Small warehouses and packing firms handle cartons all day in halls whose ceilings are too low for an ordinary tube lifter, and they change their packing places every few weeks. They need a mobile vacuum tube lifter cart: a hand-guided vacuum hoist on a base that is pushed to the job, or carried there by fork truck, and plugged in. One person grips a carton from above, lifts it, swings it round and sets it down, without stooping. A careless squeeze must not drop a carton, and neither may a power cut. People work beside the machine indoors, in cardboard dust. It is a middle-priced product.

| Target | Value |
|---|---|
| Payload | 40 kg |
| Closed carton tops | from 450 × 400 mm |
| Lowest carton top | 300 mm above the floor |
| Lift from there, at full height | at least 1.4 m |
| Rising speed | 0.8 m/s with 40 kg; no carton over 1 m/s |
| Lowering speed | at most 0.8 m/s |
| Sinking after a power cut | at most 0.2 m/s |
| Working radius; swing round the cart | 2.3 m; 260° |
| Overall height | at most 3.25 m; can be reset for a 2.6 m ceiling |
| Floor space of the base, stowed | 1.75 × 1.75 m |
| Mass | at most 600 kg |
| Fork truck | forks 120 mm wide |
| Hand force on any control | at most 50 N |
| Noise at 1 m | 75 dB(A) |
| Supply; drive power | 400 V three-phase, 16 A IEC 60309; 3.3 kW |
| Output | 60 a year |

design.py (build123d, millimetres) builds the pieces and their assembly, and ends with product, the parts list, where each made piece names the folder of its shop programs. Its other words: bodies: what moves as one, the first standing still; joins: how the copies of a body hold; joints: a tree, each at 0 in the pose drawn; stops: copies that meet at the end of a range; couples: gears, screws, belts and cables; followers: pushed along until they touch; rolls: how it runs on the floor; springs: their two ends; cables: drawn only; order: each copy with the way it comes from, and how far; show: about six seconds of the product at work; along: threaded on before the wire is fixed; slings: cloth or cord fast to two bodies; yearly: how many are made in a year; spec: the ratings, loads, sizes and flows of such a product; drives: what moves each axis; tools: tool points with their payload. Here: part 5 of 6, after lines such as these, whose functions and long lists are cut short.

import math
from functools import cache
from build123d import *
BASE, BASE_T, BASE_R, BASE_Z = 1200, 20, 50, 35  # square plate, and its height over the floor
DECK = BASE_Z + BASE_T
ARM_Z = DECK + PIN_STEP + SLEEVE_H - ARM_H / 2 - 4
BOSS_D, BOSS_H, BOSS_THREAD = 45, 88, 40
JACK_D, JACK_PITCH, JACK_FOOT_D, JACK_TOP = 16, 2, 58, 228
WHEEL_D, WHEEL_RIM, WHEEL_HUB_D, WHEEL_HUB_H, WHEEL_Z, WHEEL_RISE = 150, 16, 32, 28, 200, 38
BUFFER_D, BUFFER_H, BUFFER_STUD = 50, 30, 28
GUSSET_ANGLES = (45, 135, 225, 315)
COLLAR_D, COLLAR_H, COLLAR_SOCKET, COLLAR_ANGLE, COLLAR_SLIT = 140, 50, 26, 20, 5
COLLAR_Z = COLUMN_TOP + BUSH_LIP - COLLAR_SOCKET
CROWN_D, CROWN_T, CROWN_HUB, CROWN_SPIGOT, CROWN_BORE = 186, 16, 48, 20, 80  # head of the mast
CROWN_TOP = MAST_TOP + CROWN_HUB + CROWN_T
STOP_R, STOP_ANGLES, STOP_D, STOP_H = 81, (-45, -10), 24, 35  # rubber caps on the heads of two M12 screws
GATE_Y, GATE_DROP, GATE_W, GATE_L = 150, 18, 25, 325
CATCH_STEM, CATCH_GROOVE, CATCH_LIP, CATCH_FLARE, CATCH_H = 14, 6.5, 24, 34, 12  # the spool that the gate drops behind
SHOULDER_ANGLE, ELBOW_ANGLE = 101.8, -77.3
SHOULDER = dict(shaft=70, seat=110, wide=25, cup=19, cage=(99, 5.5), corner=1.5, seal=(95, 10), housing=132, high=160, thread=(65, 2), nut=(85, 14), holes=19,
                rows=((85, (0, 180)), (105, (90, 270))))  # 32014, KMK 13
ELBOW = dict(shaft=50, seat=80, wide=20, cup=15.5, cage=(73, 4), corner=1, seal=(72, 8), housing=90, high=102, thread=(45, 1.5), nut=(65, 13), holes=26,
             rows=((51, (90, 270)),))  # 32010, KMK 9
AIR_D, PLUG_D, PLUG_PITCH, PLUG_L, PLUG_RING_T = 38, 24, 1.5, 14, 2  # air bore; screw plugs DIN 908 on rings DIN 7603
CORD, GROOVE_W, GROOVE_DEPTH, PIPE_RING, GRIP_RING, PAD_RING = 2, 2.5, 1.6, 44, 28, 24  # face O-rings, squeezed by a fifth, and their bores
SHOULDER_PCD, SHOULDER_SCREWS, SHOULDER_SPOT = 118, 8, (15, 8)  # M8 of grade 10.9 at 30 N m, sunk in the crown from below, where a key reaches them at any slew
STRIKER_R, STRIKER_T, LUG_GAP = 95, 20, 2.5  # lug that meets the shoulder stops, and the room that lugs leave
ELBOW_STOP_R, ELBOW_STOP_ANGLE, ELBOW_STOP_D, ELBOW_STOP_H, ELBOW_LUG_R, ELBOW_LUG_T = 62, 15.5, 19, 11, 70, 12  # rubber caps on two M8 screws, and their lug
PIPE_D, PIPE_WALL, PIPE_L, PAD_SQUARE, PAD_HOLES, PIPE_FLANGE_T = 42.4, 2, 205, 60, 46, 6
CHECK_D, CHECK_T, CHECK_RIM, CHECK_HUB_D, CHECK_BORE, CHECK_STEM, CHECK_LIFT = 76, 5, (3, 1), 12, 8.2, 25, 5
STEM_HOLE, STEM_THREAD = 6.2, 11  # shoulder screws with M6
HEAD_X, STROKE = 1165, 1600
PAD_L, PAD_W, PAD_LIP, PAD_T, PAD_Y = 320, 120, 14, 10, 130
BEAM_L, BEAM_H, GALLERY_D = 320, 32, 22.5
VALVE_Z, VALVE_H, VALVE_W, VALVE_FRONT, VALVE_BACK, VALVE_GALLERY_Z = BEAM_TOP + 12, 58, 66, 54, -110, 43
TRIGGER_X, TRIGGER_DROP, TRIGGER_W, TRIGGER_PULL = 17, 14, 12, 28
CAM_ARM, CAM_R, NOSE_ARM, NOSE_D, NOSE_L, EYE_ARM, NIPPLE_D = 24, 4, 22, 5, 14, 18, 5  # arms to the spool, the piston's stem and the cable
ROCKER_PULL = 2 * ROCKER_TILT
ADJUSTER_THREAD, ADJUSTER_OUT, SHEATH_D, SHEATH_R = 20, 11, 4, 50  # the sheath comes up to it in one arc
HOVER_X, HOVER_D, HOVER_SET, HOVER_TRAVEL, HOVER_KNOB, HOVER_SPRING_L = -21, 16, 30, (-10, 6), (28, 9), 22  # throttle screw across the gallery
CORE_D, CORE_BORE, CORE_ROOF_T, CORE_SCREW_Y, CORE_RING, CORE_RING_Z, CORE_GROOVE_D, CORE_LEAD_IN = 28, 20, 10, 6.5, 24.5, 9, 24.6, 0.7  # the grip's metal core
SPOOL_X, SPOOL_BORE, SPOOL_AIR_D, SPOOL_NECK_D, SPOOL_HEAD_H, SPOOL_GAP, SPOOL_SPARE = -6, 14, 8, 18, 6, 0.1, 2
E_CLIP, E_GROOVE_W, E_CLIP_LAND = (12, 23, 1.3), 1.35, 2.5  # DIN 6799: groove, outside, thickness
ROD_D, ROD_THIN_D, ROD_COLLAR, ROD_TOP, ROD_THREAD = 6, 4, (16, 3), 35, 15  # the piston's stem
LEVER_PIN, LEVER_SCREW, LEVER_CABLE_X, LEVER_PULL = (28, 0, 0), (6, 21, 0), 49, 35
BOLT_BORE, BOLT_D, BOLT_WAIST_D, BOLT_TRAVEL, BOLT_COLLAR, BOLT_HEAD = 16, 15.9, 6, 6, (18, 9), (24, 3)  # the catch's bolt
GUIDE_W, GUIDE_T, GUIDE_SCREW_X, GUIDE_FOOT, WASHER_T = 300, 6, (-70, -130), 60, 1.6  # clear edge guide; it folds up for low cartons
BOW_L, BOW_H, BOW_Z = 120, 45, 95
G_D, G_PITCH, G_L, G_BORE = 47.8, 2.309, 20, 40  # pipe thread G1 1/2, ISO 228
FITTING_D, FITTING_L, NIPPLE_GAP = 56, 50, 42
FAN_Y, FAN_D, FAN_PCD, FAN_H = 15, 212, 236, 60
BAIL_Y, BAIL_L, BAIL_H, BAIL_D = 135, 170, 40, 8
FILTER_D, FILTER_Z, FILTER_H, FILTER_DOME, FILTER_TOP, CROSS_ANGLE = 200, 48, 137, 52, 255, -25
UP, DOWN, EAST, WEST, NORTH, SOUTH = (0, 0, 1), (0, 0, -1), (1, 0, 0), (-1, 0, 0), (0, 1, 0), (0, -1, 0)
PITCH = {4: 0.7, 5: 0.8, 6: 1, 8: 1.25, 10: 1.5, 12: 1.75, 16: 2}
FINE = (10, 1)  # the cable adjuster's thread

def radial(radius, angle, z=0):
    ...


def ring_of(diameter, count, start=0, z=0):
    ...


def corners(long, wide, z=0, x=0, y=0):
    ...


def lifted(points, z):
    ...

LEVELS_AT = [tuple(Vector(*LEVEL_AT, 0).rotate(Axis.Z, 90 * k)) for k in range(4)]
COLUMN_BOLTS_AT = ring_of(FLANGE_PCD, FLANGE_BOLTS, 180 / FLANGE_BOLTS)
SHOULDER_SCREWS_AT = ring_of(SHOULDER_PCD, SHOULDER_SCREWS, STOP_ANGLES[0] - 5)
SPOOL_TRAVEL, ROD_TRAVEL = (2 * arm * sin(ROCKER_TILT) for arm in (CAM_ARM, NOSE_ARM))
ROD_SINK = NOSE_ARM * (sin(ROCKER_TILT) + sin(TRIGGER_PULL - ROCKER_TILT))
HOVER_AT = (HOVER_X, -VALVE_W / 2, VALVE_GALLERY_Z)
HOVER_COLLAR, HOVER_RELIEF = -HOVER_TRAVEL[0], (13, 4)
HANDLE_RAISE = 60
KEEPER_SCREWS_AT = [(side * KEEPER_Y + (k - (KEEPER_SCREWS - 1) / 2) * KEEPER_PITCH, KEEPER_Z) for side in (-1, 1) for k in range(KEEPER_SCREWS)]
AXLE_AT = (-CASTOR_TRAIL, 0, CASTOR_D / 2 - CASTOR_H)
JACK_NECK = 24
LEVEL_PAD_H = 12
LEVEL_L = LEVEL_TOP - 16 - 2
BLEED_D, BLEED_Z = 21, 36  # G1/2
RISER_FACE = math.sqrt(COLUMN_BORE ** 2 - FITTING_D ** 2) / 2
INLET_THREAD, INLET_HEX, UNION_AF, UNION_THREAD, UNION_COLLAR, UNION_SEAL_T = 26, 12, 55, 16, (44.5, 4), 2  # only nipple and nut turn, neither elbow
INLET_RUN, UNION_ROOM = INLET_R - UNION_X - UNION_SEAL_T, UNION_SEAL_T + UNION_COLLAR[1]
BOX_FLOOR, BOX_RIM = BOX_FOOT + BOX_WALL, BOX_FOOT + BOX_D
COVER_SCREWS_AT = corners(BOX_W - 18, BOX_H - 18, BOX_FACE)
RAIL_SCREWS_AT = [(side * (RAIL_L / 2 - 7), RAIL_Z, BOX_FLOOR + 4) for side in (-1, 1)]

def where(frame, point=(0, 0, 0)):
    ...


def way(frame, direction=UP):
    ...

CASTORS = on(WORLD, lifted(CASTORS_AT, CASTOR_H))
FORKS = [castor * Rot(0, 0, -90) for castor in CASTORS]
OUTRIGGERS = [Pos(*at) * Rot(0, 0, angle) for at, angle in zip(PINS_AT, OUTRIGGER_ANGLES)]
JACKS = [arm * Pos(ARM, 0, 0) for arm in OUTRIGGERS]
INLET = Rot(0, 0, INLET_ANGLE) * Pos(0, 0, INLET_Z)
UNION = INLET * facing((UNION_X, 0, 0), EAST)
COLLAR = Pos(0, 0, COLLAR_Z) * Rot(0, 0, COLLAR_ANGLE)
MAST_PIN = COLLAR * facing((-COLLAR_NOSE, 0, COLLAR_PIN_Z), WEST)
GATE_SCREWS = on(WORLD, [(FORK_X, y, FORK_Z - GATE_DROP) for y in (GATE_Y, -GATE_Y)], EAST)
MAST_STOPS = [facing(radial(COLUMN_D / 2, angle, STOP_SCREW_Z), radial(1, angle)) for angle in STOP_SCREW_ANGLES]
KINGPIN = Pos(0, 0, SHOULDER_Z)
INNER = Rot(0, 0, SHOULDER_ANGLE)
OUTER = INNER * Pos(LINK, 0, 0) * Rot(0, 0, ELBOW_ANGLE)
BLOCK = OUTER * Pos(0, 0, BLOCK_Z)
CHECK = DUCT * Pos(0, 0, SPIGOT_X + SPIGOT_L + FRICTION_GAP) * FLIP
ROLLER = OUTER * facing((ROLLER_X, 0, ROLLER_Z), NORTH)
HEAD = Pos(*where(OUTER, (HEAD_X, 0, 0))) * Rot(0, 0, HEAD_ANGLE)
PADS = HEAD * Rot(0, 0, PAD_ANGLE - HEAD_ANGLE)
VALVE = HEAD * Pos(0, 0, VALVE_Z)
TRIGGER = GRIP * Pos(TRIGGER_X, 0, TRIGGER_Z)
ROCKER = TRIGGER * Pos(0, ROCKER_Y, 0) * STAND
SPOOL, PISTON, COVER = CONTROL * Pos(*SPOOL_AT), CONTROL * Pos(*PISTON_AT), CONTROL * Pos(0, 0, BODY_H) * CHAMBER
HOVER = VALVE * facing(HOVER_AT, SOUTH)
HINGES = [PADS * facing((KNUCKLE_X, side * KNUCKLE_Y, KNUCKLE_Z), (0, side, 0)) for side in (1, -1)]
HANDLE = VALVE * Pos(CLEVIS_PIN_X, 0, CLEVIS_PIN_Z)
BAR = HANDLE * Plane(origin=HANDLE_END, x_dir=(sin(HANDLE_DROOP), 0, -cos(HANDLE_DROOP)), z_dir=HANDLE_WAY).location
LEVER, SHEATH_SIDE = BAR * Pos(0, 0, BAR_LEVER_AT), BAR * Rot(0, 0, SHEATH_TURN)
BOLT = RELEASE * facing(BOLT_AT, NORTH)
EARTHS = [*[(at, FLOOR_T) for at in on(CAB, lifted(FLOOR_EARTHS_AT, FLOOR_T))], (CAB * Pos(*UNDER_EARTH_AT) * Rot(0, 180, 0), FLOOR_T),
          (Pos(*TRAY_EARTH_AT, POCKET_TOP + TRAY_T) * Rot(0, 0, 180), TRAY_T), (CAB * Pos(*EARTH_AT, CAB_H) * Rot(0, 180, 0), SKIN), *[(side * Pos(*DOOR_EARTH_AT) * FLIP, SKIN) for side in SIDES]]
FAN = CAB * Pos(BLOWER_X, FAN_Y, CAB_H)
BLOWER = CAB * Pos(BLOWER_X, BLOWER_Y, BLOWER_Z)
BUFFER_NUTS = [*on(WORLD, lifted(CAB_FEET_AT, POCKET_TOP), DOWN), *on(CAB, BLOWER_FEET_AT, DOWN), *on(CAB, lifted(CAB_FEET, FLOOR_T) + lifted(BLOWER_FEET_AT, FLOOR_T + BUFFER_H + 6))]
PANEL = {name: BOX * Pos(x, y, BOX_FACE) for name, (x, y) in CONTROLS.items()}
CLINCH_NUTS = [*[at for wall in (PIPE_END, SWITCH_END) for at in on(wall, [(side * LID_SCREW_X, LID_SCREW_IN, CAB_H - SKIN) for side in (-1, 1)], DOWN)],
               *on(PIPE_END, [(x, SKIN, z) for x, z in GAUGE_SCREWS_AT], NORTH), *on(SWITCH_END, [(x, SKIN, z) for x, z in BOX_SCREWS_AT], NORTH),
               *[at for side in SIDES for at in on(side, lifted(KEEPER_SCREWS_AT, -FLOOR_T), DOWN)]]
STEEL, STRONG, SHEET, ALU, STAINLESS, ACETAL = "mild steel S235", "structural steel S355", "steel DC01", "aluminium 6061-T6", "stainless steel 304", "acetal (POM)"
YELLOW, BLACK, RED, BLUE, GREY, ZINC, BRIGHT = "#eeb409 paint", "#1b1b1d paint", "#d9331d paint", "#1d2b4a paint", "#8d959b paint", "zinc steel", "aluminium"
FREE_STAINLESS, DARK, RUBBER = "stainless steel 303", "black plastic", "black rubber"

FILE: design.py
PIPE_THREAD, PLUG_THREAD = (G_D, G_PITCH), (PLUG_D, PLUG_PITCH)


def made(count, material, finish, **more):
    return count, {"material": material, "finish": finish, **more}


def stock(count, size, finish=None):
    return count, {"bought": size, **({"finish": finish} if finish else {})}


def bought(count, name, material, finish, grams, *threads, **more):
    return count, {"bought": name, "material": material, "finish": finish, "grams": grams, **({"threads": list(threads)} if threads else {}), **more}


def thread(is_male, size, mouth, long, normal):
    """A male thread runs from its shoulder along the normal, a female one from its mouth against it."""
    d, pitch = size if isinstance(size, tuple) else (size, PITCH[size])
    end = Vector(mouth) + Vector(normal) * (long if is_male else -long)
    return {"male": is_male, "d": d, "pitch": pitch, "from": [round(v, 3) for v in mouth], "to": [round(v, 3) for v in end]}


def male(size, long, shoulder=(0, 0, 0), normal=DOWN):
    return thread(True, size, shoulder, long, normal)


def female(size, long, mouth=(0, 0, 0), normal=DOWN):
    return thread(False, size, mouth, long, normal)


CASTOR = "heavy-duty swivel castor, top plate 100 x 85, polyurethane wheel 100 x 40 on ball bearings, 300 kg"
BIG_BEARING, SMALL_BEARING = "taper roller bearing 32014, 70 x 110 x 25", "taper roller bearing 32010, 50 x 80 x 20"
LIFT_TUBE = "vacuum lift tube 120 x 2900, wire-reinforced bellows actuator, stroke 1600"
BLOWER_UNIT = "side-channel blower, two stages, -50 kPa, 87 m3/h, with motor 400 V 3.3 kW"
FAN_UNIT, FILTER_UNIT = "axial fan 200 with external-rotor motor 230 V 45 W", "vacuum inlet filter G1 1/2 with paper cartridge and three clips"
UNION_UNIT, SWIVEL_BEARING = "hose elbow 42 with union nut G1 1/2 and flat seal", "double-row angular contact ball bearing 3205-2RS, 25 x 52 x 20.6"
PAD_UNIT, LEVER_UNIT = "oblong suction pad 120 x 320 with NBR lip", "cable lever for a 22 mm bar"
GAUGE_UNIT, BOX_UNIT = "vacuum gauge 80, -100 to 0 kPa, front flange, back entry", "enclosure 220 x 300 x 150, polycarbonate, IP65"
BLEED_UNIT, INLET_UNIT = "needle bleed valve G1/2 with star knob", "panel inlet IEC 60309, 400 V 16 A, 3P+N+E"
KNOB_UNIT = "lockable rotary handle with 90 degree stops and detents, 22 mm mounting"
NECK, RING = male((22, 1), 13), female((22, 1), 11, normal=UP)  # a control's head screws into its block through the cover
PLUG, LARGE_WASHER, GLAND_THREAD = ("screw plug DIN 908 M24 x 1.5", "steel"), ("large washer ISO 7093 M8, 24 x 2", "steel", ZINC, 6), (32, 1.5)

PARTS = {
    "Base plate": made(1, STEEL, YELLOW, threads=[female(16, BASE_T, p, UP) for p in COLUMN_BOLTS_AT + LEVELS_AT]),
    "Castor housing": made(4, STEEL, YELLOW), "Fork pocket": made(4, STEEL, YELLOW), "Push handle": made(1, STRONG, YELLOW),
    "Castor plate": bought(4, CASTOR, "steel", ZINC, 350), "Castor fork": bought(4, CASTOR, "steel", ZINC, 420), "Castor wheel": bought(4, CASTOR, "polyurethane on aluminium", "#26344f plastic", 420),
    "Castor screw": stock(16, "ISO7380 M8x20", ZINC), "Castor nut": stock(16, "ISO7040 M8"),
    "Levelling screw": stock(4, f"ISO4762 M16x{LEVEL_L}", ZINC),  # it is ordered with its thread up to the head, which the standard leaves plain
    "Levelling pad": bought(4, "screw-on foot 40, M16", "steel", ZINC, 55, female(16, LEVEL_PAD_H - 2, (0, 0, LEVEL_PAD_H), UP)),
    "Outrigger pin": made(4, STRONG, YELLOW), "Friction ring": made(4, "rubber NBR", RUBBER), "Pin cap": made(4, STEEL, ZINC), "Pin cap screw": stock(4, "ISO10642 M8x20", ZINC),
    "Outrigger sleeve": made(4, STEEL, YELLOW), "Outrigger arm": made(4, STEEL, YELLOW), "Jack boss": made(4, STEEL, YELLOW, threads=[female(JACK_D, BOSS_THREAD)]),
    "Jack": bought(4, "levelling foot 58, spindle M16 x 200", "steel", ZINC, 480, male(16, JACK_TOP - JACK_NECK, (0, 0, JACK_NECK), UP)),
    "Handwheel": bought(4, "spoked handwheel 150, tapped M16", "aluminium", "chrome", 340, female(16, WHEEL_HUB_H), female(6, 8, (WHEEL_HUB_D / 2, 0, 10), EAST)),
    "Handwheel screw": stock(4, "ISO4026 M6x8"), "Handwheel nut": stock(4, "ISO4035 M16", ZINC),
    "Cabinet tray": made(1, STRONG, BLACK), "Tray screw": stock(8, "ISO4762 M8x20", ZINC), "Tray nut": stock(8, "ISO7040 M8"),

    "Column flange": made(1, STEEL, YELLOW), "Lower column": made(1, STEEL, YELLOW), "Gusset": made(4, STEEL, YELLOW),
    "Column washer": stock(8, "ISO7089 M16", "blackened steel"), "Column bolt": stock(8, "ISO4017 M16x30", "blackened steel"),
    "Riser elbow": bought(1, "hose elbow 42, G1 1/2 female", "aluminium", BRIGHT, 250, female(PIPE_THREAD, G_L - 2, (RISER_FACE, 0, 0), EAST)),
    "Inlet nipple": bought(1, "hexagon bulkhead nipple G1 1/2, flat-faced", "aluminium", BRIGHT, 130, male(PIPE_THREAD, INLET_THREAD), male(PIPE_THREAD, UNION_THREAD, (0, 0, INLET_HEX), UP)),
    "Inlet elbow": bought(1, UNION_UNIT, "aluminium", BRIGHT, 200), "Union seal": bought(1, UNION_UNIT, "rubber NBR", RUBBER, 1),
    "Union nut": bought(1, UNION_UNIT, "aluminium", BRIGHT, 55, female(PIPE_THREAD, UNION_THREAD + UNION_ROOM - 2, (0, 0, 2 - UNION_THREAD))),
    "Riser cuff": bought(2, "end cuff of the stretch hose, 42 x 50", "rubber NBR", RUBBER, 35), "Riser clamp": bought(2, "worm-drive hose clip 40-60", STAINLESS, "stainless steel", 26, flexible=True),
    "Mast stop washer": stock(2, "ISO7089 M8"), "Mast stop screw": stock(2, "ISO7380 M8x8"), "Guide bush": made(1, ACETAL, DARK), "Collar": made(1, "steel C45", "blackened steel"),
    "Collar screw": stock(2, "ISO4762 M10x40", "blackened steel"), "Collar lock screw": stock(1, "ISO4762 M8x30", "blackened steel"), "Mast pin": stock(1, "ISO4762 M12x40", "blackened steel"),
    "Mast": made(1, STRONG, ZINC), "Mast stop ring": made(1, STEEL, ZINC), "Mast shoe": made(1, ACETAL, "white plastic"), "Shoe screw": stock(2, "ISO10642 M5x16"), "Mast crown": made(1, STEEL, ZINC),
    "Shoulder stop screw": stock(2, "ISO4762 M12x35"), "Shoulder stop nut": stock(2, "ISO7040 M12", ZINC), "Shoulder stop": bought(2, "round end cap 18 x 35", "rubber NR", RUBBER, 9),

    "Saddle": made(2, STEEL, YELLOW), "Shelf back": made(1, STEEL, YELLOW), "Shelf screw": stock(4, "ISO7380 M8x20", ZINC), "Shelf": made(1, STEEL, YELLOW),
    "Shelf rib": made(2, STEEL, YELLOW), "Tube fork": made(1, STEEL, YELLOW), "Gate bar": made(1, STEEL, YELLOW),
    "Friction washer": made(3, "rubber NBR", RUBBER), "Gate washer": bought(1, *LARGE_WASHER), "Gate catch": made(1, ACETAL, DARK), "Gate screw": stock(2, "ISO7380 M8x25", ZINC), "Gate nut": stock(2, "ISO7040 M8"),

    "Shoulder shaft": made(1, "alloy steel 42CrMo4", "blackened steel"), "Shoulder screw": stock(SHOULDER_SCREWS, "ISO4762 M8x20", ZINC),  # the shaft's bar is bought quenched and tempered
    "Shoulder bearing cone": bought(2, BIG_BEARING, "bearing steel 100Cr6", "ground steel", 560), "Shoulder bearing cup": bought(2, BIG_BEARING, "bearing steel 100Cr6", "ground steel", 290),
    "Shoulder seal": bought(2, "shaft seal 70 x 95 x 10", "rubber NBR", RUBBER, 42),
    "Shoulder nut": bought(1, "lock nut KMK 13, M65 x 2, with locking insert", "steel", "blackened steel", 230, female(SHOULDER["thread"], SHOULDER["nut"][1])),
    "Shoulder brake ring": made(1, ACETAL, DARK), "Shoulder cap": made(1, STEEL, "blackened steel"), "Link sleeve": made(2, STEEL, "steel"),
    "Shoulder housing": made(1, STEEL, YELLOW), "Link root": made(1, STEEL, YELLOW), "Link tube": made(1, STEEL, YELLOW), "Link end": made(1, STEEL, YELLOW),
    "Link rib": made(2, STEEL, YELLOW), "Striker": made(1, STEEL, YELLOW), "Elbow lug": made(1, STEEL, YELLOW), "Elbow housing": made(1, STEEL, YELLOW),
    "Elbow bearing cup": bought(2, SMALL_BEARING, "bearing steel 100Cr6", "ground steel", 120), "Elbow bearing cone": bought(2, SMALL_BEARING, "bearing steel 100Cr6", "ground steel", 250),
    "Elbow seal": bought(2, "shaft seal 50 x 72 x 8", "rubber NBR", RUBBER, 22), "Elbow shaft": made(1, "steel C45", "blackened steel"),

    "Elbow nut": bought(1, "lock nut KMK 9, M45 x 1.5, with locking insert", "steel", "blackened steel", 140, female(ELBOW["thread"], ELBOW["nut"][1])),
    "Elbow brake ring": made(1, ACETAL, DARK), "Elbow cap": made(1, STEEL, "blackened steel"), "Brake pin": stock(4, "ISO2338 6x16"), "Brake screw": stock(2, "ISO7380 M10x25", "blackened steel"),
    "Brake spring": bought(2, "disc spring DIN 2093 B 20, 20 x 10.2 x 0.8", "spring steel", "blackened steel", 1.5, flexible=True),

    "Elbow block": made(1, ALU, BLUE), "Elbow O-ring": stock(1, "ORING 55x2"), "Elbow screw": stock(4, "ISO4762 M8x65"), "Wing screw": stock(4, "ISO4762 M8x50"),
    "Elbow stop screw": stock(2, "ISO4762 M8x12"), "Elbow stop": bought(2, "round end cap 13 x 11", "rubber NR", RUBBER, 2),
    "Hairpin": made(1, STAINLESS, "stainless steel"), "Leg plug": bought(2, "ribbed tube plug 33.7", "LDPE", DARK, 6),
    "Air pipe": made(1, STEEL, YELLOW), "Pipe flange": made(2, STEEL, YELLOW), "Pipe O-ring": stock(2, f"ORING {PIPE_RING}x2"), "Pipe screw": stock(8, "ISO4762 M6x16"),
    "Tube spigot": made(1, ALU, BLACK), "Check seat": made(1, ALU, BRIGHT), "Seat screw": stock(4, "ISO4762 M4x12"), "Check disc": made(1, ACETAL, "white plastic"),
    "Check facing": made(1, "rubber NBR", RUBBER), "Check spring": made(1, "spring steel", "steel"), "Check washer": stock(1, "ISO7089 M8"),
    "Check stem": bought(1, "shoulder screw 8 x 25, M6, ISO 7379", "steel", "blackened steel", 17, male(6, STEM_THREAD)), "Check nut": stock(1, "ISO7040 M6"),
    "Roller clamp": made(2, ALU, BLUE), "Clamp screw": stock(4, "ISO4762 M6x20", ZINC), "Roller strap": made(2, STEEL, YELLOW), "Strap screw": stock(4, "ISO4762 M8x20", ZINC), "Axle screw": stock(2, "ISO7380 M8x20", ZINC),
    "Roller axle": made(1, STEEL, ZINC), "Roller spacer": made(2, ALU, BRIGHT), "Roller bearing inner ring": stock(2, "BEARING 6003"), "Roller bearing outer ring": stock(2, "BEARING 6003"),
    "Roller": made(1, ACETAL, "white plastic"),
    "Lift tube run": bought(1, LIFT_TUBE, "fabric", "#e2391f plastic", 800, flexible=True), "Lift tube fall": bought(1, LIFT_TUBE, "fabric", "#e2391f plastic", 2300, flexible=True),
    "Tube sleeve": bought(2, "cover sleeve for lift tube 120", "rubber EPDM", RUBBER, 180), "Tube clamp": bought(4, "worm-drive hose clip 120-140", STAINLESS, "stainless steel", 45, flexible=True),

    "Head grip": made(1, "PA12", RED), "Grip core": made(1, ALU, BRIGHT), "Core O-ring": stock(1, f"ORING {CORE_RING}x2"), "Core screw": stock(2, "ISO4762 M6x16"),
    "Grip O-ring": stock(1, f"ORING {GRIP_RING}x2"), "Grip screw": stock(4, "ISO4762 M5x60"),
    "Trigger": made(1, "PA12", RED), "Trigger bolt": stock(1, "ISO4762 M5x55"), "Trigger nut": stock(1, "ISO7040 M5"), "Rocker": made(1, ALU, RED), "Rocker pin": stock(1, f"ISO2338 {NOSE_D}x{NOSE_L}"),
    "Valve body": made(1, ALU, BRIGHT), "Body screw": stock(3, "ISO4762 M4x45"), "Valve cover": made(1, ALU, BRIGHT), "Valve cover screw": stock(4, "ISO4762 M4x12"),
    "Spool": made(1, ACETAL, DARK), "Spool clip": stock(1, f"DIN6799 {E_CLIP[0]}"), "Spool spring": made(1, "spring steel", "steel"),
    "Load piston": made(1, ACETAL, "white plastic"), "Piston spring": made(1, "spring steel", "steel"), "Closing spring": made(1, "spring steel", "steel"),
    "Piston stem": made(1, FREE_STAINLESS, "stainless steel", threads=[male(ROD_THIN_D, ROD_THREAD, (0, 0, ROD_TOP - ROD_THREAD), UP)]), "Stem washer": stock(1, "ISO7089 M4"), "Stem nut": stock(1, "ISO10511 M4"),
    "Strainer": bought(3, "push-in strainer 40, stainless mesh 0.25 in a rubber rim", "rubber NBR", RUBBER, 3),
    "Plug ring": bought(3, "flat sealing ring DIN 7603 24 x 29 x 2", "copper", "copper", 3.5), "Gallery plug": bought(3, *PLUG, ZINC, 60, male(PLUG_THREAD, PLUG_L)),
    "Valve block": made(1, ALU, BRIGHT, threads=[female(HOVER_D, (VALVE_W - GALLERY_D) / 2, HOVER_AT, SOUTH)]), "Cable post": made(1, ALU, BRIGHT), "Post screw": stock(2, "ISO4762 M4x35"),
    "Cable adjuster": bought(1, "Bowden cable adjuster M10 x 1", "steel", "blackened steel", 16, male(FINE, ADJUSTER_THREAD)), "Adjuster nut": stock(1, "ISO4035 M10x1", ZINC),
    "Hover screw": made(1, ACETAL, DARK, threads=[male(HOVER_D, HOVER_SET + HOVER_COLLAR - HOVER_RELIEF[1], (0, 0, HOVER_COLLAR - HOVER_RELIEF[1]))]), "Hover spring": made(1, "spring steel", "steel"),
    "Swivel bearing outer ring": bought(1, SWIVEL_BEARING, "bearing steel 100Cr6", "ground steel", 110), "Swivel bearing inner ring": bought(1, SWIVEL_BEARING, "bearing steel 100Cr6", "ground steel", 70),
    "Bearing retainer": made(1, STAINLESS, "stainless steel"), "Retainer screw": stock(4, "ISO4762 M4x10"), "Swivel spindle": made(1, FREE_STAINLESS, "stainless steel"),
    "Swivel circlip": bought(1, "external circlip DIN 471, 25 x 1.2", "spring steel", "blackened steel", 2, flexible=True),
    "Swivel O-ring": stock(1, "ORING 21.5x2"), "Beam O-ring": stock(1, "ORING 24x2"), "Spindle screw": stock(4, "ISO4762 M5x40"), "Pad beam": made(1, ALU, BRIGHT),
    "Pad O-ring": stock(2, f"ORING {PAD_RING}x2"),
    "Pad plate": bought(2, PAD_UNIT, "aluminium", BRIGHT, 780, *[female(6, PAD_T - 0.5, p, UP) for p in corners(PAD_HOLES, PAD_HOLES) + [(x, 0, 0) for x in GUIDE_SCREW_X]]),
    "Pad lip": bought(2, PAD_UNIT, "rubber NBR", RUBBER, 110), "Pad screw": stock(8, "ISO4762 M6x40", ZINC),
    "Guide top": made(1, "PET", "clear"), "Guide washer": bought(12, "large washer ISO 7093 M6, 18 x 1.6", "steel", ZINC, 2.8), "Guide screw": stock(4, "ISO7380 M6x16", ZINC),
    "Guide knuckle": made(4, ACETAL, DARK), "Knuckle screw": stock(8, "ISO7380 M6x20", ZINC),
    "Hinge washer": stock(4, "ISO7089 M8"), "Hinge bolt": stock(2, "ISO7380 M8x45", ZINC), "Hinge nut": stock(2, "ISO7040 M8"),
    "Guide side": made(1, "PET", "clear"), "Bow handle": bought(1, "bow handle 120, tapped M5", "PA6-GF30", DARK, 55, *[female(5, 14, (side * BOW_L / 2, 0, 0)) for side in (-1, 1)]),
    "Bow screw": stock(2, "ISO10642 M5x16"), "Carton": bought(1, "carton 490 x 580 x 318", "card", "#a9794e paint", 1100, prop=True),
    "Handle tongue": made(1, STEEL, RED), "Handle tube": made(1, STEEL, RED), "Handle bolt": stock(1, "ISO4762 M8x50"), "Handle nut": stock(1, "ISO7040 M8"),
    "Handle bar": made(1, STAINLESS, "stainless steel"), "Handle collar": made(1, ACETAL, "white plastic"), "Bar screw": stock(1, "ISO4762 M5x45"), "Bar nut": stock(1, "ISO7040 M5"),
    "Cable sleeve": bought(1, "cable guide sleeve for a 22 mm bar", "rubber NBR", "#d9331d rubber", 9),
    "Lever bracket": bought(1, LEVER_UNIT, "aluminium", BLACK, 38, female(4, 5.25, (-6, *LEVER_SCREW[1:]), WEST)), "Lever screw": stock(1, "ISO4762 M4x12"),
    "Lever blade": bought(1, LEVER_UNIT, "aluminium", BLACK, 22), "Cable clip": bought(1, "screw clip for a cable on a 22 mm bar", STAINLESS, "stainless steel", 12),
    "Catch block": made(1, ALU, BRIGHT), "Catch screw": stock(1, "ISO4762 M4x16", ZINC), "Catch bolt": made(1, FREE_STAINLESS, "stainless steel"),
    "Catch spring": made(1, "spring steel", "steel"), "Catch clip": stock(1, f"DIN6799 {E_CLIP[0]}"),
    "Bar grip": bought(1, "hand grip 22 x 130", "rubber NBR", RUBBER, 45), "Grip ring": bought(1, "grip collar 22", "rubber NBR", "#d9331d rubber", 4),
    "Grip end": bought(1, "bar end cap 22", "rubber NBR", "#d9331d rubber", 6),

    "Buffer": bought(8, "rubber buffer mount 50 x 30 M10, two studs 28 mm", "steel plates bonded to rubber", RUBBER, 165, male(10, BUFFER_STUD), male(10, BUFFER_STUD, (0, 0, BUFFER_H), UP)),
    "Buffer nut": stock(len(BUFFER_NUTS), "ISO7040 M10"), "Port doubler": made(1, STEEL, YELLOW),
    "Cabinet floor": made(1, STEEL, YELLOW), "Pipe wall": made(1, SHEET, YELLOW), "Switch wall": made(1, SHEET, YELLOW), "Side frame": made(2, SHEET, YELLOW),
    "Clinch nut": stock(len(CLINCH_NUTS), "CLINCH M5"), "Pipe wall lining": made(1, "foam", "dark grey plastic"), "Switch wall lining": made(1, "foam", "dark grey plastic"),
    "Door": made(2, SHEET, YELLOW), "Door lining": made(2, "foam", "dark grey plastic"), "Door pull": bought(4, "snap-in recessed pull 122 x 30", "ABS", DARK, 14),
    "Door keeper": made(4, STAINLESS, "stainless steel"), "Keeper screw": stock(2 * len(KEEPER_SCREWS_AT), "ISO7380 M5x10", ZINC),
    "Lid": made(1, SHEET, YELLOW), "Lid lining": made(1, "foam", "dark grey plastic"), "Lid screw": stock(4, "ISO7380 M5x8", ZINC),
    "Lid handle": bought(2, "bow handle 170, tapped M5", STAINLESS, "chrome", 85, *[female(5, 12, (side * BAIL_L / 2, 0, 0)) for side in (-1, 1)]), "Lid handle screw": stock(4, "ISO7380 M5x10"),
    "Fan frame": bought(1, FAN_UNIT, "aluminium", BLACK, 1100, *[female(5, 12, p, UP) for p in ring_of(FAN_PCD, 4, 45)]), "Fan rotor": bought(1, FAN_UNIT, "steel", BLACK, 600),
    "Fan guard": bought(1, "wire finger guard for fan 200", "steel", "chrome", 160), "Fan screw": stock(4, "ISO7380 M5x12", ZINC),
    "Blower": bought(1, BLOWER_UNIT, "aluminium", GREY, 27000), "Blower rotor": bought(1, BLOWER_UNIT, "aluminium and steel", BRIGHT, 11000),
    "Wall port": made(2, ALU, BRIGHT), "Port screw": stock(8, "ISO7380 M6x12", ZINC),
    "Blower hose": bought(2, "silicone hose 48 x 5, wire-reinforced", "silicone", RUBBER, 130), "Blower hose clamp": bought(4, "worm-drive hose clip 50-70", STAINLESS, "stainless steel", 28, flexible=True),
    "Pipe nipple": bought(2, "hexagon nipple G1 1/2", STAINLESS, "stainless steel", 380, *[male(PIPE_THREAD, G_L + 10, (0, 0, side * (NIPPLE_GAP / 2 - 10)), (0, 0, side)) for side in (-1, 1)]),
    "Pipe elbow": bought(2, "pipe elbow G1 1/2", STAINLESS, "stainless steel", 520, female(PIPE_THREAD, G_L + 0.5), female(PIPE_THREAD, G_L + 0.5, (0, FITTING_L, FITTING_L), NORTH)),
    "Silencer": bought(1, "exhaust silencer G1 1/2", "steel", GREY, 1900, male(PIPE_THREAD, G_L)),
    "Filter bowl": bought(1, FILTER_UNIT, "steel", YELLOW, 1400, male(PIPE_THREAD, G_L)), "Filter cartridge": bought(1, FILTER_UNIT, "paper", "white plastic", 300),
    "Filter seal": bought(1, FILTER_UNIT, "rubber NBR", RUBBER, 12), "Filter lid": bought(1, FILTER_UNIT, "steel", YELLOW, 800, male(PIPE_THREAD, G_L, (0, 0, FILTER_TOP), UP)),
    "Filter clip": bought(3, FILTER_UNIT, "steel", ZINC, 20),
    "Pipe cross": bought(1, "side-outlet elbow G1 1/2 with G1/2 boss", STAINLESS, "stainless steel", 750, *[female(PIPE_THREAD, G_L + 0.5, tuple(Vector(side) * FITTING_L), side) for side in (DOWN, EAST, SOUTH)],
                         female((BLEED_D, 1.814), 12, (0, 0, BLEED_Z), UP)),
    "Relief valve": bought(1, "vacuum relief valve G1 1/2, set to -50 kPa", "aluminium", BRIGHT, 380, male(PIPE_THREAD, G_L)),
    "Bleed valve": bought(1, BLEED_UNIT, "brass", "chrome", 80, male((BLEED_D, 1.814), 12)), "Bleed knob": bought(1, BLEED_UNIT, "PA6", DARK, 30),
    "Hose tail": bought(1, "hose tail 42, G1 1/2", STAINLESS, "stainless steel", 300, male(PIPE_THREAD, G_L)),
    "Supply hose": bought(1, "spiral suction hose 42 x 4, 2 m", "TPE (polyurethane)", "#ddd3c4 plastic", 1300), "Supply hose clamp": bought(2, "worm-drive hose clip 40-60", STAINLESS, "stainless steel", 26, flexible=True),
    "Gauge": bought(1, GAUGE_UNIT, STAINLESS, "chrome", 260), "Gauge dial": bought(1, GAUGE_UNIT, "aluminium", "white paint", 12), "Gauge glass": bought(1, GAUGE_UNIT, "glass", "clear", 22),
    "Gauge screw": stock(3, "ISO7380 M5x8", ZINC), "Earth stud": stock(len(EARTHS), "STUD M6x15", YELLOW),  # pressed in before coating; thread and seat are masked
    "Earth lug": bought(len(EARTHS), "ring terminal M6, 2.5 mm2", "copper", "tin", 2), "Earth nut": stock(len(EARTHS), "ISO7040 M6"),

    "Switch box": bought(1, BOX_UNIT, "PC", "#b9bdbf plastic", 900, *[female(5, 10, p, UP) for p in RAIL_SCREWS_AT], *[female(5, 14, p, UP) for p in lifted(COVER_SCREWS_AT, BOX_RIM)]),
    "Box screw": stock(4, "ISO4762 M5x12"), "Cable gland": bought(1, "cable gland M32 x 1.5 with a seal for four cables", "PA6", "light grey plastic", 32, male(GLAND_THREAD, 9)),
    "Gland nut": bought(1, "hex lock nut M32 x 1.5", "brass", "chrome", 10, female(GLAND_THREAD, 4)),
    "Switch cover": bought(1, "cover of enclosure 220 x 300, polycarbonate, with seal", "PC", "#b9bdbf plastic", 350), "Cover screw": stock(4, "ISO4762 M5x35"),
    "DIN rail": bought(1, "DIN rail 35 x 7.5 x 190", "steel", ZINC, 60), "Rail screw": stock(2, "ISO7380 M5x10"),
    "Motor breaker": bought(1, "motor circuit breaker 400 V 6.3-10 A with thermal overload", "PA6", "light grey plastic", 320),
    "Contactor": bought(1, "contactor 400 V 12 A, coil 230 V, 1 NO auxiliary", "PA6", "dark grey plastic", 320),
    "Control fuse": bought(1, "fuse holder with fuse 230 V 2 A", "PA6", "white plastic", 60), "Neutral terminal": bought(1, "terminal block 4 mm2, neutral", "PA6", "#2a5db0 plastic", 20),
    "Earth terminal": bought(1, "terminal block 4 mm2, earth", "PA6", "#5aa832 plastic", 30),
    "Mains inlet": bought(1, INLET_UNIT, "PA6", "#c0281e plastic", 170, male((49.8, 1.5), 14)), "Inlet nut": bought(1, "lock nut M50 x 1.5", "PA6", "light grey plastic", 8, female((49.8, 1.5), 6)),
    "Isolator plate": bought(1, KNOB_UNIT, "PA6", "#eeb409 plastic", 18, NECK), "Isolator knob": bought(1, KNOB_UNIT, "PA6", "#c0281e plastic", 12),
    "Isolator": bought(1, "isolator switch, 3 poles, 400 V 25 A", "PA6", DARK, 130, RING),
    "Emergency stop button": bought(1, "latching mushroom head 40, 22 mm mounting", "PA6", "#c0281e plastic", 35, NECK),
    "Emergency stop contact": bought(1, "switch block 1 NC, 230 V 6 A, positive opening", "PA6", DARK, 30, RING),
    "Start button": bought(1, "flush button head, 22 mm mounting", "PA6", "#1f8a3c plastic", 18, NECK), "Start contact": bought(1, "switch block 1 NO, 230 V 6 A", "PA6", DARK, 30, RING),
    "Stop button": bought(1, "raised button head, 22 mm mounting", "PA6", "#c0281e plastic", 18, NECK), "Stop contact": bought(1, "switch block 1 NC, 230 V 6 A", "PA6", DARK, 30, RING),
    "Lamp lens": bought(1, "pilot lens, 22 mm mounting", "PC", "white plastic", 14, NECK), "Lamp holder": bought(1, "LED lamp block 230 V 1 W", "PA6", DARK, 25, RING),
}


def every(*names):
    """All copies of these pieces; a name with a number stands for that copy alone."""
    return [copy for name in names for copy in ([f"{name}-{k + 1}" for k in range(PARTS[name][0])] if name in PARTS else [name])]


def nth(k, *names):
    return [f"{name}-{k}" for name in names]


def half(k, copies):
    return copies[len(copies) * (k - 1) // 2:len(copies) * k // 2]


def join(how, a, b):
    """Copy to copy; where the counts differ, the copies are shared out in order."""
    a, b = every(a), every(b)
    count = max(len(a), len(b))
    return [[a[k * len(a) // count], b[k * len(b) // count], how] for k in range(count)]


def put(*names, way=None, travel=40, **more):
    return {"put": [copy for name in names for copy in ([name] if name.startswith("@") else every(name))], **({"from": list(way), "travel": travel} if way else {}), **more}


def group(name, *steps):
    return {"group": name, "steps": list(steps)}


def back(direction):
    return [-v for v in direction]


def joint(name, kind, parent, child, frame, axis=UP, limits=None, **more):
    return {"name": name, "type": kind, "on": parent, "moves": child, "at": where(frame), "axis": way(frame, axis), **({"range": list(limits)} if limits else {}), **more}


def stop(name, at, a, b):
    return {"joint": name, "at": at, "between": [a, b]}


def earthing(*studs):
    return [put(copy, way=way(EARTHS[k - 1][0]), travel=20) for k in studs for copy in nth(k, "Earth lug", "Earth nut")]


FOUR, SIGNS = (1, 2, 3, 4), ((1, 1), (2, -1))
BODIES = {
    "frame": [],
    "mast": every("Mast", "Mast stop ring", "Mast shoe", "Shoe screw", "Mast crown", "Shoulder stop screw", "Shoulder stop nut", "Shoulder stop", "Shoulder shaft", "Shoulder screw", "Shoulder bearing cone",
                  "Shoulder nut", "Shoulder brake ring", "Shoulder cap", "Brake pin-1", "Brake pin-2", "Brake spring-1", "Brake screw-1", "Riser cuff-2", "Riser clamp-2"),
    "mast pin": every("Mast pin"),
    "inner link": every("Shoulder housing", "Shoulder bearing cup", "Shoulder seal", "Link root", "Link tube", "Link end", "Link sleeve", "Link rib", "Striker", "Elbow lug", "Elbow housing",
                        "Elbow bearing cup", "Elbow seal"),
    "outer link": every("Elbow shaft", "Elbow bearing cone", "Elbow nut", "Elbow brake ring", "Elbow cap", "Brake pin-3", "Brake pin-4", "Brake spring-2", "Brake screw-2", "Elbow block", "Elbow O-ring",
                        "Elbow screw", "Wing screw", "Elbow stop screw", "Elbow stop", "Hairpin", "Leg plug", "Air pipe", "Pipe flange", "Pipe O-ring", "Pipe screw", "Tube spigot", "Check seat", "Check facing",
                        "Seat screw", "Check spring", "Check washer", "Check stem", "Check nut", "Roller clamp", "Clamp screw", "Roller strap",
                        "Strap screw", "Axle screw", "Roller axle", "Roller spacer", "Roller bearing inner ring", "Lift tube run", "Tube sleeve-1", "Tube clamp-1", "Tube clamp-2"),
    "roller": every("Roller", "Roller bearing outer ring"),
    "check disc": every("Check disc"),
    "head": every("Lift tube fall", "Tube sleeve-2", "Tube clamp-3", "Tube clamp-4", "Head grip", "Grip core", "Core O-ring", "Core screw", "Grip O-ring", "Grip screw", "Trigger bolt", "Trigger nut",
                  "Valve body", "Body screw", "Spool spring", "Closing spring", "Valve cover", "Valve cover screw", "Strainer-1", "Valve block", "Plug ring-1", "Gallery plug-1", "Cable post", "Post screw",
                  "Cable adjuster", "Adjuster nut", "Hover spring", "Swivel bearing outer ring", "Bearing retainer", "Retainer screw", "Handle bolt", "Handle nut"),
    "trigger": every("Trigger"),
    "rocker": every("Rocker", "Rocker pin"),
    "spool": every("Spool", "Spool clip"),
    "stem": every("Piston stem", "Piston spring", "Stem washer", "Stem nut"),
    "load piston": every("Load piston"),
    "throttle": every("Hover screw"),
    "pads": every("Swivel spindle", "Swivel bearing inner ring", "Swivel circlip", "Swivel O-ring", "Beam O-ring", "Spindle screw", "Pad beam", *nth(2, "Plug ring", "Gallery plug"),
                  *nth(3, "Plug ring", "Gallery plug"), "Pad O-ring", "Pad plate", "Pad lip", "Strainer-2", "Strainer-3", "Pad screw", "Guide top", *every("Guide washer")[:8], "Guide screw", *every("Guide knuckle")[:2],
                  *every("Knuckle screw")[:4], *every("Friction washer")[1:], "Hinge washer", "Hinge bolt", "Hinge nut", "Carton"),
    "guide": every("Guide side", *every("Guide knuckle")[2:], *every("Guide washer")[8:], *every("Knuckle screw")[4:], "Bow handle", "Bow screw"),
    "handle": every("Handle tongue", "Handle tube", "Handle bar", "Handle collar", "Bar screw", "Bar nut", "Cable clip", "Cable sleeve", "Lever bracket", "Lever screw",
                    "Catch block", "Catch screw", "Catch spring", "Bar grip", "Grip ring", "Grip end"),
    "lever": every("Lever blade"),
    "catch": every("Catch bolt", "Catch clip"),
    "gate": every("Gate bar"),
    "isolator knob": every("Isolator knob"),
    "impeller": every("Blower rotor"),
    "fan rotor": every("Fan rotor"),
    **{f"outrigger {k}": nth(k, "Outrigger sleeve", "Outrigger arm", "Jack boss") for k in FOUR},
    **{f"jack {k}": nth(k, "Jack", "Handwheel", "Handwheel screw", "Handwheel nut") for k in FOUR},
    **{f"levelling screw {k}": nth(k, "Levelling screw", "Levelling pad") for k in FOUR},
    **{f"castor {k}": nth(k, "Castor fork") for k in FOUR},
    **{f"wheel {k}": nth(k, "Castor wheel") for k in FOUR},
}

# Welds are MIG fillets, with backed butt seams in the inner link and under the crown; those of the link and the air pipe are airtight. The cabinet's laps and the doubler are spot welded.
# Pipe threads and plugs go in with sealant, and every fixed screw that has no nylon-insert nut with medium threadlocker. The collar's lock screw works in shear, and takes 8 N m only.
KEEPER_NUTS = len(CLINCH_NUTS) - 2 * len(KEEPER_SCREWS_AT)
EARTHED = ["Cabinet floor-1"] * 4 + every("Cabinet tray", "Lid", "Door")
JOINS = [
    *join("weld", "Castor housing", "Base plate"), *join("weld", "Fork pocket", "Castor housing"), *join("weld", "Outrigger pin", "Base plate"), *join("weld", "Push handle", "Base plate"),
    *join("weld", "Outrigger sleeve", "Outrigger arm"), *join("weld", "Jack boss", "Outrigger arm"),
    *join("weld", "Lower column", "Column flange"), *join("weld", "Gusset", "Column flange"), *join("weld", "Gusset", "Lower column"), *join("weld", "Saddle", "Lower column"),
    *join("weld", "Shelf", "Shelf back"), *join("weld", "Shelf rib", "Shelf"), *join("weld", "Tube fork", "Shelf back"), *join("weld", "Mast crown", "Mast"),
    *join("weld", "Link root", "Shoulder housing"), *join("weld", "Link tube", "Link root"), *join("weld", "Link end", "Link tube"), *join("weld", "Elbow housing", "Link end"),
    *join("weld", "Link sleeve-1", "Link root"), *join("weld", "Link sleeve-2", "Link end"),
    *join("weld", "Link rib", "Shoulder housing"), *join("weld", "Link rib", "Link tube"), *join("weld", "Striker", "Shoulder housing"), *join("weld", "Striker", "Link root"),
    *join("weld", "Elbow lug", "Link end"), *join("weld", "Elbow lug", "Elbow housing"), *join("weld", "Pipe flange", "Air pipe"),
    *join("weld", "Handle tongue", "Handle tube"), *join("weld", "Port doubler", "Pipe wall"),
    *join("weld", "Pipe wall", "Cabinet floor"), *join("weld", "Switch wall", "Cabinet floor"), *join("weld", "Side frame", "Cabinet floor"),
    *join("weld", "Side frame", "Pipe wall"), *join("weld", "Side frame", "Switch wall"),
    *join("clamp", "Collar", "Lower column"), *join("clamp", "Elbow block", "Hairpin"), *join("clamp", "Roller clamp", "Hairpin"),
    *[pair for name in ("Lever bracket", "Catch block", "Cable clip") for pair in join("clamp", name, "Handle bar")],
    *join("clamp", "Riser clamp", "Riser cuff"), *join("press", "Riser cuff-1", "Riser elbow"), *join("press", "Riser cuff-2", "Shoulder shaft"),
    *join("clamp", "Tube clamp", "Tube sleeve"), *join("press", "Tube sleeve-1", "Lift tube run"), *join("press", "Tube sleeve-2", "Lift tube fall"),
    *join("press", "Lift tube run", "Tube spigot"), *join("press", "Lift tube fall", "Valve body"), *join("press", "Rocker pin", "Rocker"),
    *[[strainer, seat, "press"] for strainer, seat in zip(every("Strainer"), every("Head grip", "Pad plate"))],
    *join("clamp", "Blower hose clamp", "Blower hose"), *join("press", "Blower hose", "Wall port"), *join("press", "Blower hose", "Blower"),
    *join("clamp", "Supply hose clamp", "Supply hose"), *join("press", "Supply hose", "Hose tail"), *join("press", "Supply hose", "Inlet elbow"),
    *join("press", "Shoulder bearing cup", "Shoulder housing"), *join("press", "Shoulder seal", "Shoulder housing"), *join("press", "Elbow bearing cup", "Elbow housing"), *join("press", "Elbow seal", "Elbow housing"),
    *join("press", "Roller bearing outer ring", "Roller"), *join("press", "Leg plug", "Hairpin"), *join("press", "Shoulder stop", "Shoulder stop screw"),
    *[[pin, shaft, "press"] for pin, shaft in zip(every("Brake pin"), ["Shoulder shaft-1"] * 2 + ["Elbow shaft-1"] * 2)],
    *join("press", "Elbow stop", "Elbow stop screw"), *[[stud, sheet, "press"] for stud, sheet in zip(every("Earth stud"), EARTHED)],
    *[pair for name in ("Cable sleeve", "Bar grip", "Grip ring", "Grip end") for pair in join("press", name, "Handle bar")],
    *[[nut_copy, "Cabinet floor-1" if k >= KEEPER_NUTS else "Pipe wall-1" if k in (0, 1, 4, 5, 6) else "Switch wall-1", "press"] for k, nut_copy in enumerate(every("Clinch nut"))],
    *join("glue", "Pipe wall lining", "Pipe wall"), *join("glue", "Switch wall lining", "Switch wall"), *join("glue", "Door lining", "Door"), *join("glue", "Lid lining", "Lid"),
    *join("glue", "Check facing", "Check seat"), *join("snap", "Door pull", "Door"),
    *[pair for name in ("Motor breaker", "Contactor", "Control fuse", "Neutral terminal", "Earth terminal") for pair in join("snap", name, "DIN rail")],
]

MAST_DROP = CROWN_TOP - CROWN_T - COLLAR_Z - COLLAR_H
STOP_REACH = math.degrees(math.asin((STOP_D + STRIKER_T) / 2 / STOP_R))
SHOULDER_RANGE = (round(STOP_ANGLES[1] + STOP_REACH - SHOULDER_ANGLE, 2), round(STOP_ANGLES[0] + 360 - STOP_REACH - SHOULDER_ANGLE, 2))
ELBOW_SWING = 180 - ELBOW_STOP_ANGLE - math.degrees(math.asin((ELBOW_STOP_D + ELBOW_LUG_T) / 2 / ELBOW_STOP_R))
ELBOW_RANGE = (round(-ELBOW_SWING - ELBOW_ANGLE, 2), round(ELBOW_SWING - ELBOW_ANGLE, 2))
GATE_REACH = math.degrees(math.asin((GATE_W + CATCH_STEM) / 4 / GATE_Y))
GATE_RANGE = (round(GATE_REACH - 90, 2), round(270 - GATE_REACH, 2))
TURN = 360 / PITCH[16]  # degrees to the millimetre, for jacks, levelling screws and hover screw
JACK_RANGE = (0, (ARM_Z - BOSS_H / 2 - JACK_NECK) * TURN)
LEVEL_RANGE = (0, (BASE_Z - LEVEL_PAD_H) * TURN)
HOVER_RANGE = [travel * TURN for travel in HOVER_TRAVEL]
OUTRIGGER_RANGES = [(-3, 243.5), (-245, 1.5), (-213, 14), (-13.4, 206.5)]  # from folded to where each meets the cart again
PIN_OUT = 23 * 360
CLEAR_LIFT = 750  # the carton then passes over the cart

JOINTS = [
    joint("mast pin", "screw", "frame", "mast pin", MAST_PIN, UP, (0, PIN_OUT), pitch=PITCH[12], comes_out=True),
    # The mast is set with the jib slung from a hoist. The collar clamps it, and its weight lies on the pin, in one of nine holes.
    joint("mast", "slide", "frame", "mast", KINGPIN, UP, (-MAST_DROP, 0), holds_by=["Collar-1", "Mast-1"], after={"mast pin": PIN_OUT, "lift": CLEAR_LIFT}),
    joint("shoulder", "hinge", "mast", "inner link", KINGPIN, UP, SHOULDER_RANGE, holds_by=["Shoulder brake ring-1", "Shoulder housing-1"], after={"lift": 100}),
    joint("elbow", "hinge", "inner link", "outer link", BLOCK, UP, ELBOW_RANGE, holds_by=["Elbow brake ring-1", "Elbow housing-1"], after={"lift": CLEAR_LIFT, "shoulder": -95, "handle": 50}),
    joint("lift", "slide", "outer link", "head", VALVE, UP, (0, STROKE)),
    joint("swivel", "hinge", "head", "pads", VALVE, after={"handle": 40}),
    joint("handle", "hinge", "head", "handle", HANDLE, NORTH, (0, HANDLE_RAISE), holds_by="hand"),
    joint("catch", "slide", "handle", "catch", BOLT, UP, (0, BOLT_TRAVEL)),
    joint("lever", "hinge", "handle", "lever", LEVER * Pos(*LEVER_PIN), SOUTH, (0, LEVER_PULL), after={"catch": BOLT_TRAVEL}),
    joint("trigger", "hinge", "head", "trigger", TRIGGER, NORTH, (0, TRIGGER_PULL), holds_by="hand"),  # the stem's collar pushes it back
    joint("rocker", "hinge", "head", "rocker", ROCKER, DOWN, (0, ROCKER_PULL)),
    joint("spool", "slide", "head", "spool", SPOOL, UP, (0, SPOOL_TRAVEL + SPOOL_SPARE)),
    joint("stem", "slide", "head", "stem", PISTON, DOWN, (0, ROD_TRAVEL)),
    joint("load piston", "slide", "stem", "load piston", PISTON, UP, (0, ROD_SINK), holds_by="load", after={"trigger": TRIGGER_PULL}),  # the vacuum draws it back up its stem
    joint("guide", "hinge", "pads", "guide", HINGES[0], UP, (0, 90), holds_by=["Friction washer-2", "Guide knuckle-3"], after={"handle": HANDLE_RAISE}),
    joint("hover", "screw", "head", "throttle", HOVER, UP, HOVER_RANGE, pitch=PITCH[HOVER_D], holds_by=["Hover spring-1", "Hover screw-1"]),  # past its range it screws right out
    joint("check valve", "slide", "outer link", "check disc", CHECK, UP, (0, CHECK_LIFT), holds_by="load"),
    joint("roller", "hinge", "outer link", "roller", ROLLER),
    joint("gate", "hinge", "frame", "gate", GATE_SCREWS[0], UP, GATE_RANGE, holds_by=["Friction washer-1", "Gate bar-1"]),
    joint("isolator", "hinge", "frame", "isolator knob", PANEL["isolator"], UP, (0, 90), holds_by=["Isolator plate-1", "Isolator knob-1"]),
    joint("blower", "hinge", "frame", "impeller", BLOWER, NORTH),
    joint("fan", "hinge", "frame", "fan rotor", FAN),
    # The cart works on its levelling screws and jacks, with all four outriggers swung out diagonally, as the load can swing to any side.
    # The castors only move it, empty: on them alone it would tip with the rated load at full reach over the cabinet.
    *[joint(f"outrigger {k}", "hinge", "frame", f"outrigger {k}", OUTRIGGERS[k - 1] * Pos(0, 0, ARM_Z), UP, OUTRIGGER_RANGES[k - 1], holds_by=nth(k, "Friction ring", "Outrigger sleeve")) for k in FOUR],
    *[joint(f"jack {k}", "screw", f"outrigger {k}", f"jack {k}", JACKS[k - 1] * Pos(0, 0, ARM_Z), UP, JACK_RANGE, pitch=JACK_PITCH, after={f"outrigger {k}": out})
      for k, out in zip(FOUR, (120, -120, -90, 90))],
    *[joint(f"levelling {k}", "screw", "frame", f"levelling screw {k}", Pos(*LEVELS_AT[k - 1]) * Pos(0, 0, DECK), UP, LEVEL_RANGE, pitch=JACK_PITCH) for k in FOUR],
    *[joint(f"castor {k}", "hinge", "frame", f"castor {k}", CASTORS[k - 1]) for k in FOUR],
    *[joint(f"wheel {k}", "hinge", f"castor {k}", f"wheel {k}", FORKS[k - 1] * Pos(*AXLE_AT), NORTH) for k in FOUR],
]

STOPS = [
    stop("mast", -MAST_DROP, "Mast crown-1", "Collar-1"), stop("mast", 0, "Mast stop ring-1", "Mast stop screw-1"), stop("mast pin", 0, "Mast pin-1", "Collar-1"),
    stop("shoulder", SHOULDER_RANGE[0], "Striker-1", "Shoulder stop-2"), stop("shoulder", SHOULDER_RANGE[1], "Striker-1", "Shoulder stop-1"),
    stop("elbow", ELBOW_RANGE[0], "Elbow stop-1", "Elbow lug-1"), stop("elbow", ELBOW_RANGE[1], "Elbow stop-2", "Elbow lug-1"),
    stop("handle", 0, "Handle tongue-1", "Valve block-1"), stop("handle", HANDLE_RAISE, "Handle tongue-1", "Valve block-1"),
    stop("trigger", 0, "Trigger-1", "Head grip-1"), stop("trigger", TRIGGER_PULL, "Trigger-1", "Head grip-1"),
    stop("catch", 0, "Catch clip-1", "Catch block-1"), stop("catch", BOLT_TRAVEL, "Catch bolt-1", "Catch block-1"),
    stop("lever", LEVER_PULL, "Lever blade-1", "Catch bolt-1"), stop("rocker", 0, "Rocker-1", "Head grip-1"),
    stop("spool", 0, "Spool-1", "Valve body-1"), stop("spool", SPOOL_TRAVEL + SPOOL_SPARE, "Spool clip-1", "Head grip-1"),
    stop("stem", 0, "Load piston-1", "Valve body-1"), stop("stem", ROD_TRAVEL, "Load piston-1", "Head grip-1"),
    stop("load piston", 0, "Load piston-1", "Piston stem-1"), stop("load piston", ROD_SINK, "Load piston-1", "Valve body-1"),
    stop("guide", 0, "Guide side-1", "Guide top-1"), stop("guide", 90, "Guide knuckle-3", "Guide top-1"),
    stop("check valve", 0, "Check disc-1", "Check facing-1"), stop("check valve", CHECK_LIFT, "Check disc-1", "Check washer-1"),
    *[stop("gate", at, "Gate bar-1", "Gate catch-1") for at in GATE_RANGE], stop("hover", HOVER_RANGE[0], "Hover screw-1", "Valve block-1"),
    *[stop(f"jack {k}", JACK_RANGE[1], *nth(k, "Jack", "Jack boss")) for k in FOUR], *[stop(f"levelling {k}", LEVEL_RANGE[1], f"Levelling pad-{k}", "Base plate-1") for k in FOUR],
]

ALONG, OUT, ACROSS = way(INNER, EAST), way(OUTER, EAST), way(OUTER, NORTH)
AHEAD, ASIDE, PAD_AHEAD, BAR_WAY = way(HEAD, EAST), way(HEAD, NORTH), way(PADS, EAST), way(BAR)
# Hoses and the lift tube are bent into place and pushed on their spigots
ORDER = [
    put("Base plate"), put("Outrigger pin", way=UP), put("Castor housing", way=UP), put("Fork pocket", way=UP), put("Push handle", way=UP),
    *[put(*nth(k, "Castor plate", "Castor fork", "Castor wheel"), way=DOWN, travel=120) for k in FOUR], put("Castor screw", way=UP, travel=25), put("Castor nut", way=DOWN, travel=120),
    put("Levelling screw", way=UP, travel=70), put("Levelling pad", way=DOWN, travel=20),
    *[step for k in FOUR for step in (
        group(f"outrigger {k}", put(f"Outrigger arm-{k}"), put(f"Outrigger sleeve-{k}", way=UP, travel=120), put(f"Jack boss-{k}", way=UP, travel=100), put(f"Jack-{k}", way=DOWN, travel=160),
              put(f"Handwheel nut-{k}", way=UP), put(f"Handwheel-{k}", way=UP), put(f"Handwheel screw-{k}", way=way(JACKS[k - 1], EAST), travel=12)),
        put(f"@outrigger {k}", way=UP, travel=260))],
    put("Friction ring", way=UP), put("Pin cap", way=UP), put("Pin cap screw", way=UP),

    # The stretch hose is clamped to its elbow on the bench, and drawn up column and mast on a cord. Its top is clamped to the shoulder shaft before that is screwed down.
    group("riser foot", put("Riser elbow"), put("Riser cuff-1", way=UP, travel=60), put("Riser clamp-1", way=UP)),

    group("column", put("Column flange"), put("Lower column", way=UP), *[put(f"Gusset-{k + 1}", way=radial(1, angle, 1)) for k, angle in enumerate(GUSSET_ANGLES)], put("Saddle", way=EAST),
          put("@riser foot", path=[way(INLET, (-10, 0, 0)), [0, 0, -200]]), put("Inlet nipple", way=way(UNION)), put("Inlet elbow", "Union nut", "Union seal", way=way(UNION))),
    put("@column", way=UP, travel=60), put("Column washer", way=UP), put("Column bolt", way=UP),
    group("shelf", put("Shelf back"), put("Shelf", way=EAST), put("Shelf rib", way=DOWN), put("Tube fork", way=UP),
          *[put(name, way=EAST) for name in ("Friction washer-1", "Gate bar", "Gate washer", "Gate catch", "Gate screw")],
          *[put(f"Gate nut-{k}", path=[[-20, 0, 0], [0, 0, -60], [0, side * 100, 0]]) for k, side in SIGNS]),
    put("@shelf", way=EAST, travel=60), put("Shelf screw", way=EAST),
    group("mast", put("Mast"), put("Mast crown", way=UP), put("Collar", way=DOWN, travel=700), put("Guide bush", way=DOWN, travel=700), put("Mast stop ring", way=DOWN), put("Mast shoe", way=DOWN, travel=60),
          put("Shoe screw-1", way=NORTH), put("Shoe screw-2", way=SOUTH)),
    put("@mast", way=UP, travel=700), *[put(f"Mast stop {name}-{k}", way=way(at)) for k, at in enumerate(MAST_STOPS, 1) for name in ("washer", "screw")],
    put("Collar lock screw", "Mast pin", way=way(MAST_PIN), travel=50), put("Collar screw", way=way(COLLAR, SOUTH), travel=50),
    group("shoulder shaft", put("Shoulder shaft"), put("Brake pin-1", "Brake pin-2", way=UP), put("Riser cuff-2", way=DOWN, travel=60), put("Riser clamp-2", way=DOWN)),
    put("@shoulder shaft", way=UP, travel=70), *[put(f"Shoulder screw-{k}", path=[[0, 0, -40], [round(2 * v, 1) for v in at]]) for k, at in enumerate(SHOULDER_SCREWS_AT, 1)],
    put("Shoulder stop screw", way=UP), put("Shoulder stop nut", way=DOWN), put("Shoulder stop", way=UP), put("Shoulder bearing cone-2", way=UP, travel=200),

    # Each housing is bored as part of its stub. The seams come after that, far from the seats.
    group("root stub", put("Link root"), put("Shoulder housing", way=back(ALONG)), put("Striker", way=DOWN), put("Link sleeve-1", way=ALONG, travel=60)),
    group("end stub", put("Link end"), put("Elbow housing", way=ALONG), put("Elbow lug", way=UP), put("Link sleeve-2", way=back(ALONG), travel=60)),
    group("inner link", put("Link tube"), put("@root stub", way=back(ALONG), travel=60), put("@end stub", way=ALONG, travel=60), *[put(f"Link rib-{k}", way=way(INNER, (0, side, 0)), travel=80) for k, side in SIGNS],
          *[step for k, side in SIGNS for step in (put(f"Shoulder seal-{k}", way=(0, 0, side), travel=50), put(f"Shoulder bearing cup-{k}", way=(0, 0, side)),
                                                    put(f"Elbow seal-{k}", way=(0, 0, -side)), put(f"Elbow bearing cup-{k}", way=(0, 0, -side)))]),
    put("@inner link", way=UP, travel=200),
    *[put(name, way=UP, travel=50) for name in ("Shoulder bearing cone-1", "Shoulder nut", "Shoulder brake ring", "Shoulder cap", "Brake spring-1", "Brake screw-1")],
    group("air pipe", put("Air pipe"), put("Pipe flange-1", way=OUT), put("Pipe flange-2", way=back(OUT))),
    group("spigot", put("Tube spigot"), put("Pipe O-ring-1", way=back(OUT))),
    group("check valve", put("Check seat"), *[put(name, way=back(OUT)) for name in ("Check facing", "Check disc", "Check spring", "Check washer", "Check stem")], put("Check nut", way=OUT)),
    group("roller", put("Roller"), put("Roller axle", way=ACROSS, travel=170),
          *[step for k, side in SIGNS for step in (put(*nth(k, "Roller bearing outer ring", "Roller bearing inner ring"), way=way(ROLLER, (0, 0, side)), travel=70),
                                                    put(f"Roller spacer-{k}", way=way(ROLLER, (0, 0, side)), travel=60))]),
    group("hairpin", put("Hairpin"), put("Roller clamp", way=back(OUT), travel=1000), *[put(*every("Clamp screw")[2 * k - 2:2 * k], way=way(ROLLER, (0, 0, side))) for k, side in SIGNS]),
    group("outer link", put("Elbow block"), put("Elbow O-ring", way=DOWN), put("Elbow shaft", way=DOWN), put("Elbow screw", way=UP, travel=80), put("Elbow stop screw", way=DOWN), put("Elbow stop", way=DOWN),
          put("Brake pin-3", "Brake pin-4", way=DOWN), put("Elbow bearing cone-2", way=DOWN, travel=130), put("Pipe O-ring-2", way=OUT), put("@air pipe", way=OUT), put("@spigot", way=OUT),
          *[put(*every("Pipe screw")[k:k + 2], path=[way(OUTER, (20 if k < 4 else -20, 0, 0)), way(OUTER, (0, 150 if k % 4 else -150, 0))]) for k in (0, 2, 4, 6)],
          put("@check valve", way=OUT), put("Seat screw", way=OUT),
          put("@hairpin", way=OUT, travel=550), put("Wing screw", way=UP, travel=60), put("Leg plug", way=back(OUT)),
          *[step for k, side in SIGNS for step in (put(f"Roller strap-{k}", way=way(ROLLER, (0, 0, side))), put(*every("Strap screw")[2 * k - 2:2 * k], way=way(ROLLER, (0, 0, side))))],
          put("@roller", way=DOWN, travel=100), *[put(f"Axle screw-{k}", way=way(ROLLER, (0, 0, side))) for k, side in SIGNS]),
    put("@outer link", way=UP, travel=140),
    *[put(name, way=DOWN, travel=50) for name in ("Elbow bearing cone-1", "Elbow nut", "Elbow brake ring", "Elbow cap", "Brake spring-2", "Brake screw-2")],

    group("rocker", put("Rocker"), put("Rocker pin", way=back(ASIDE))),
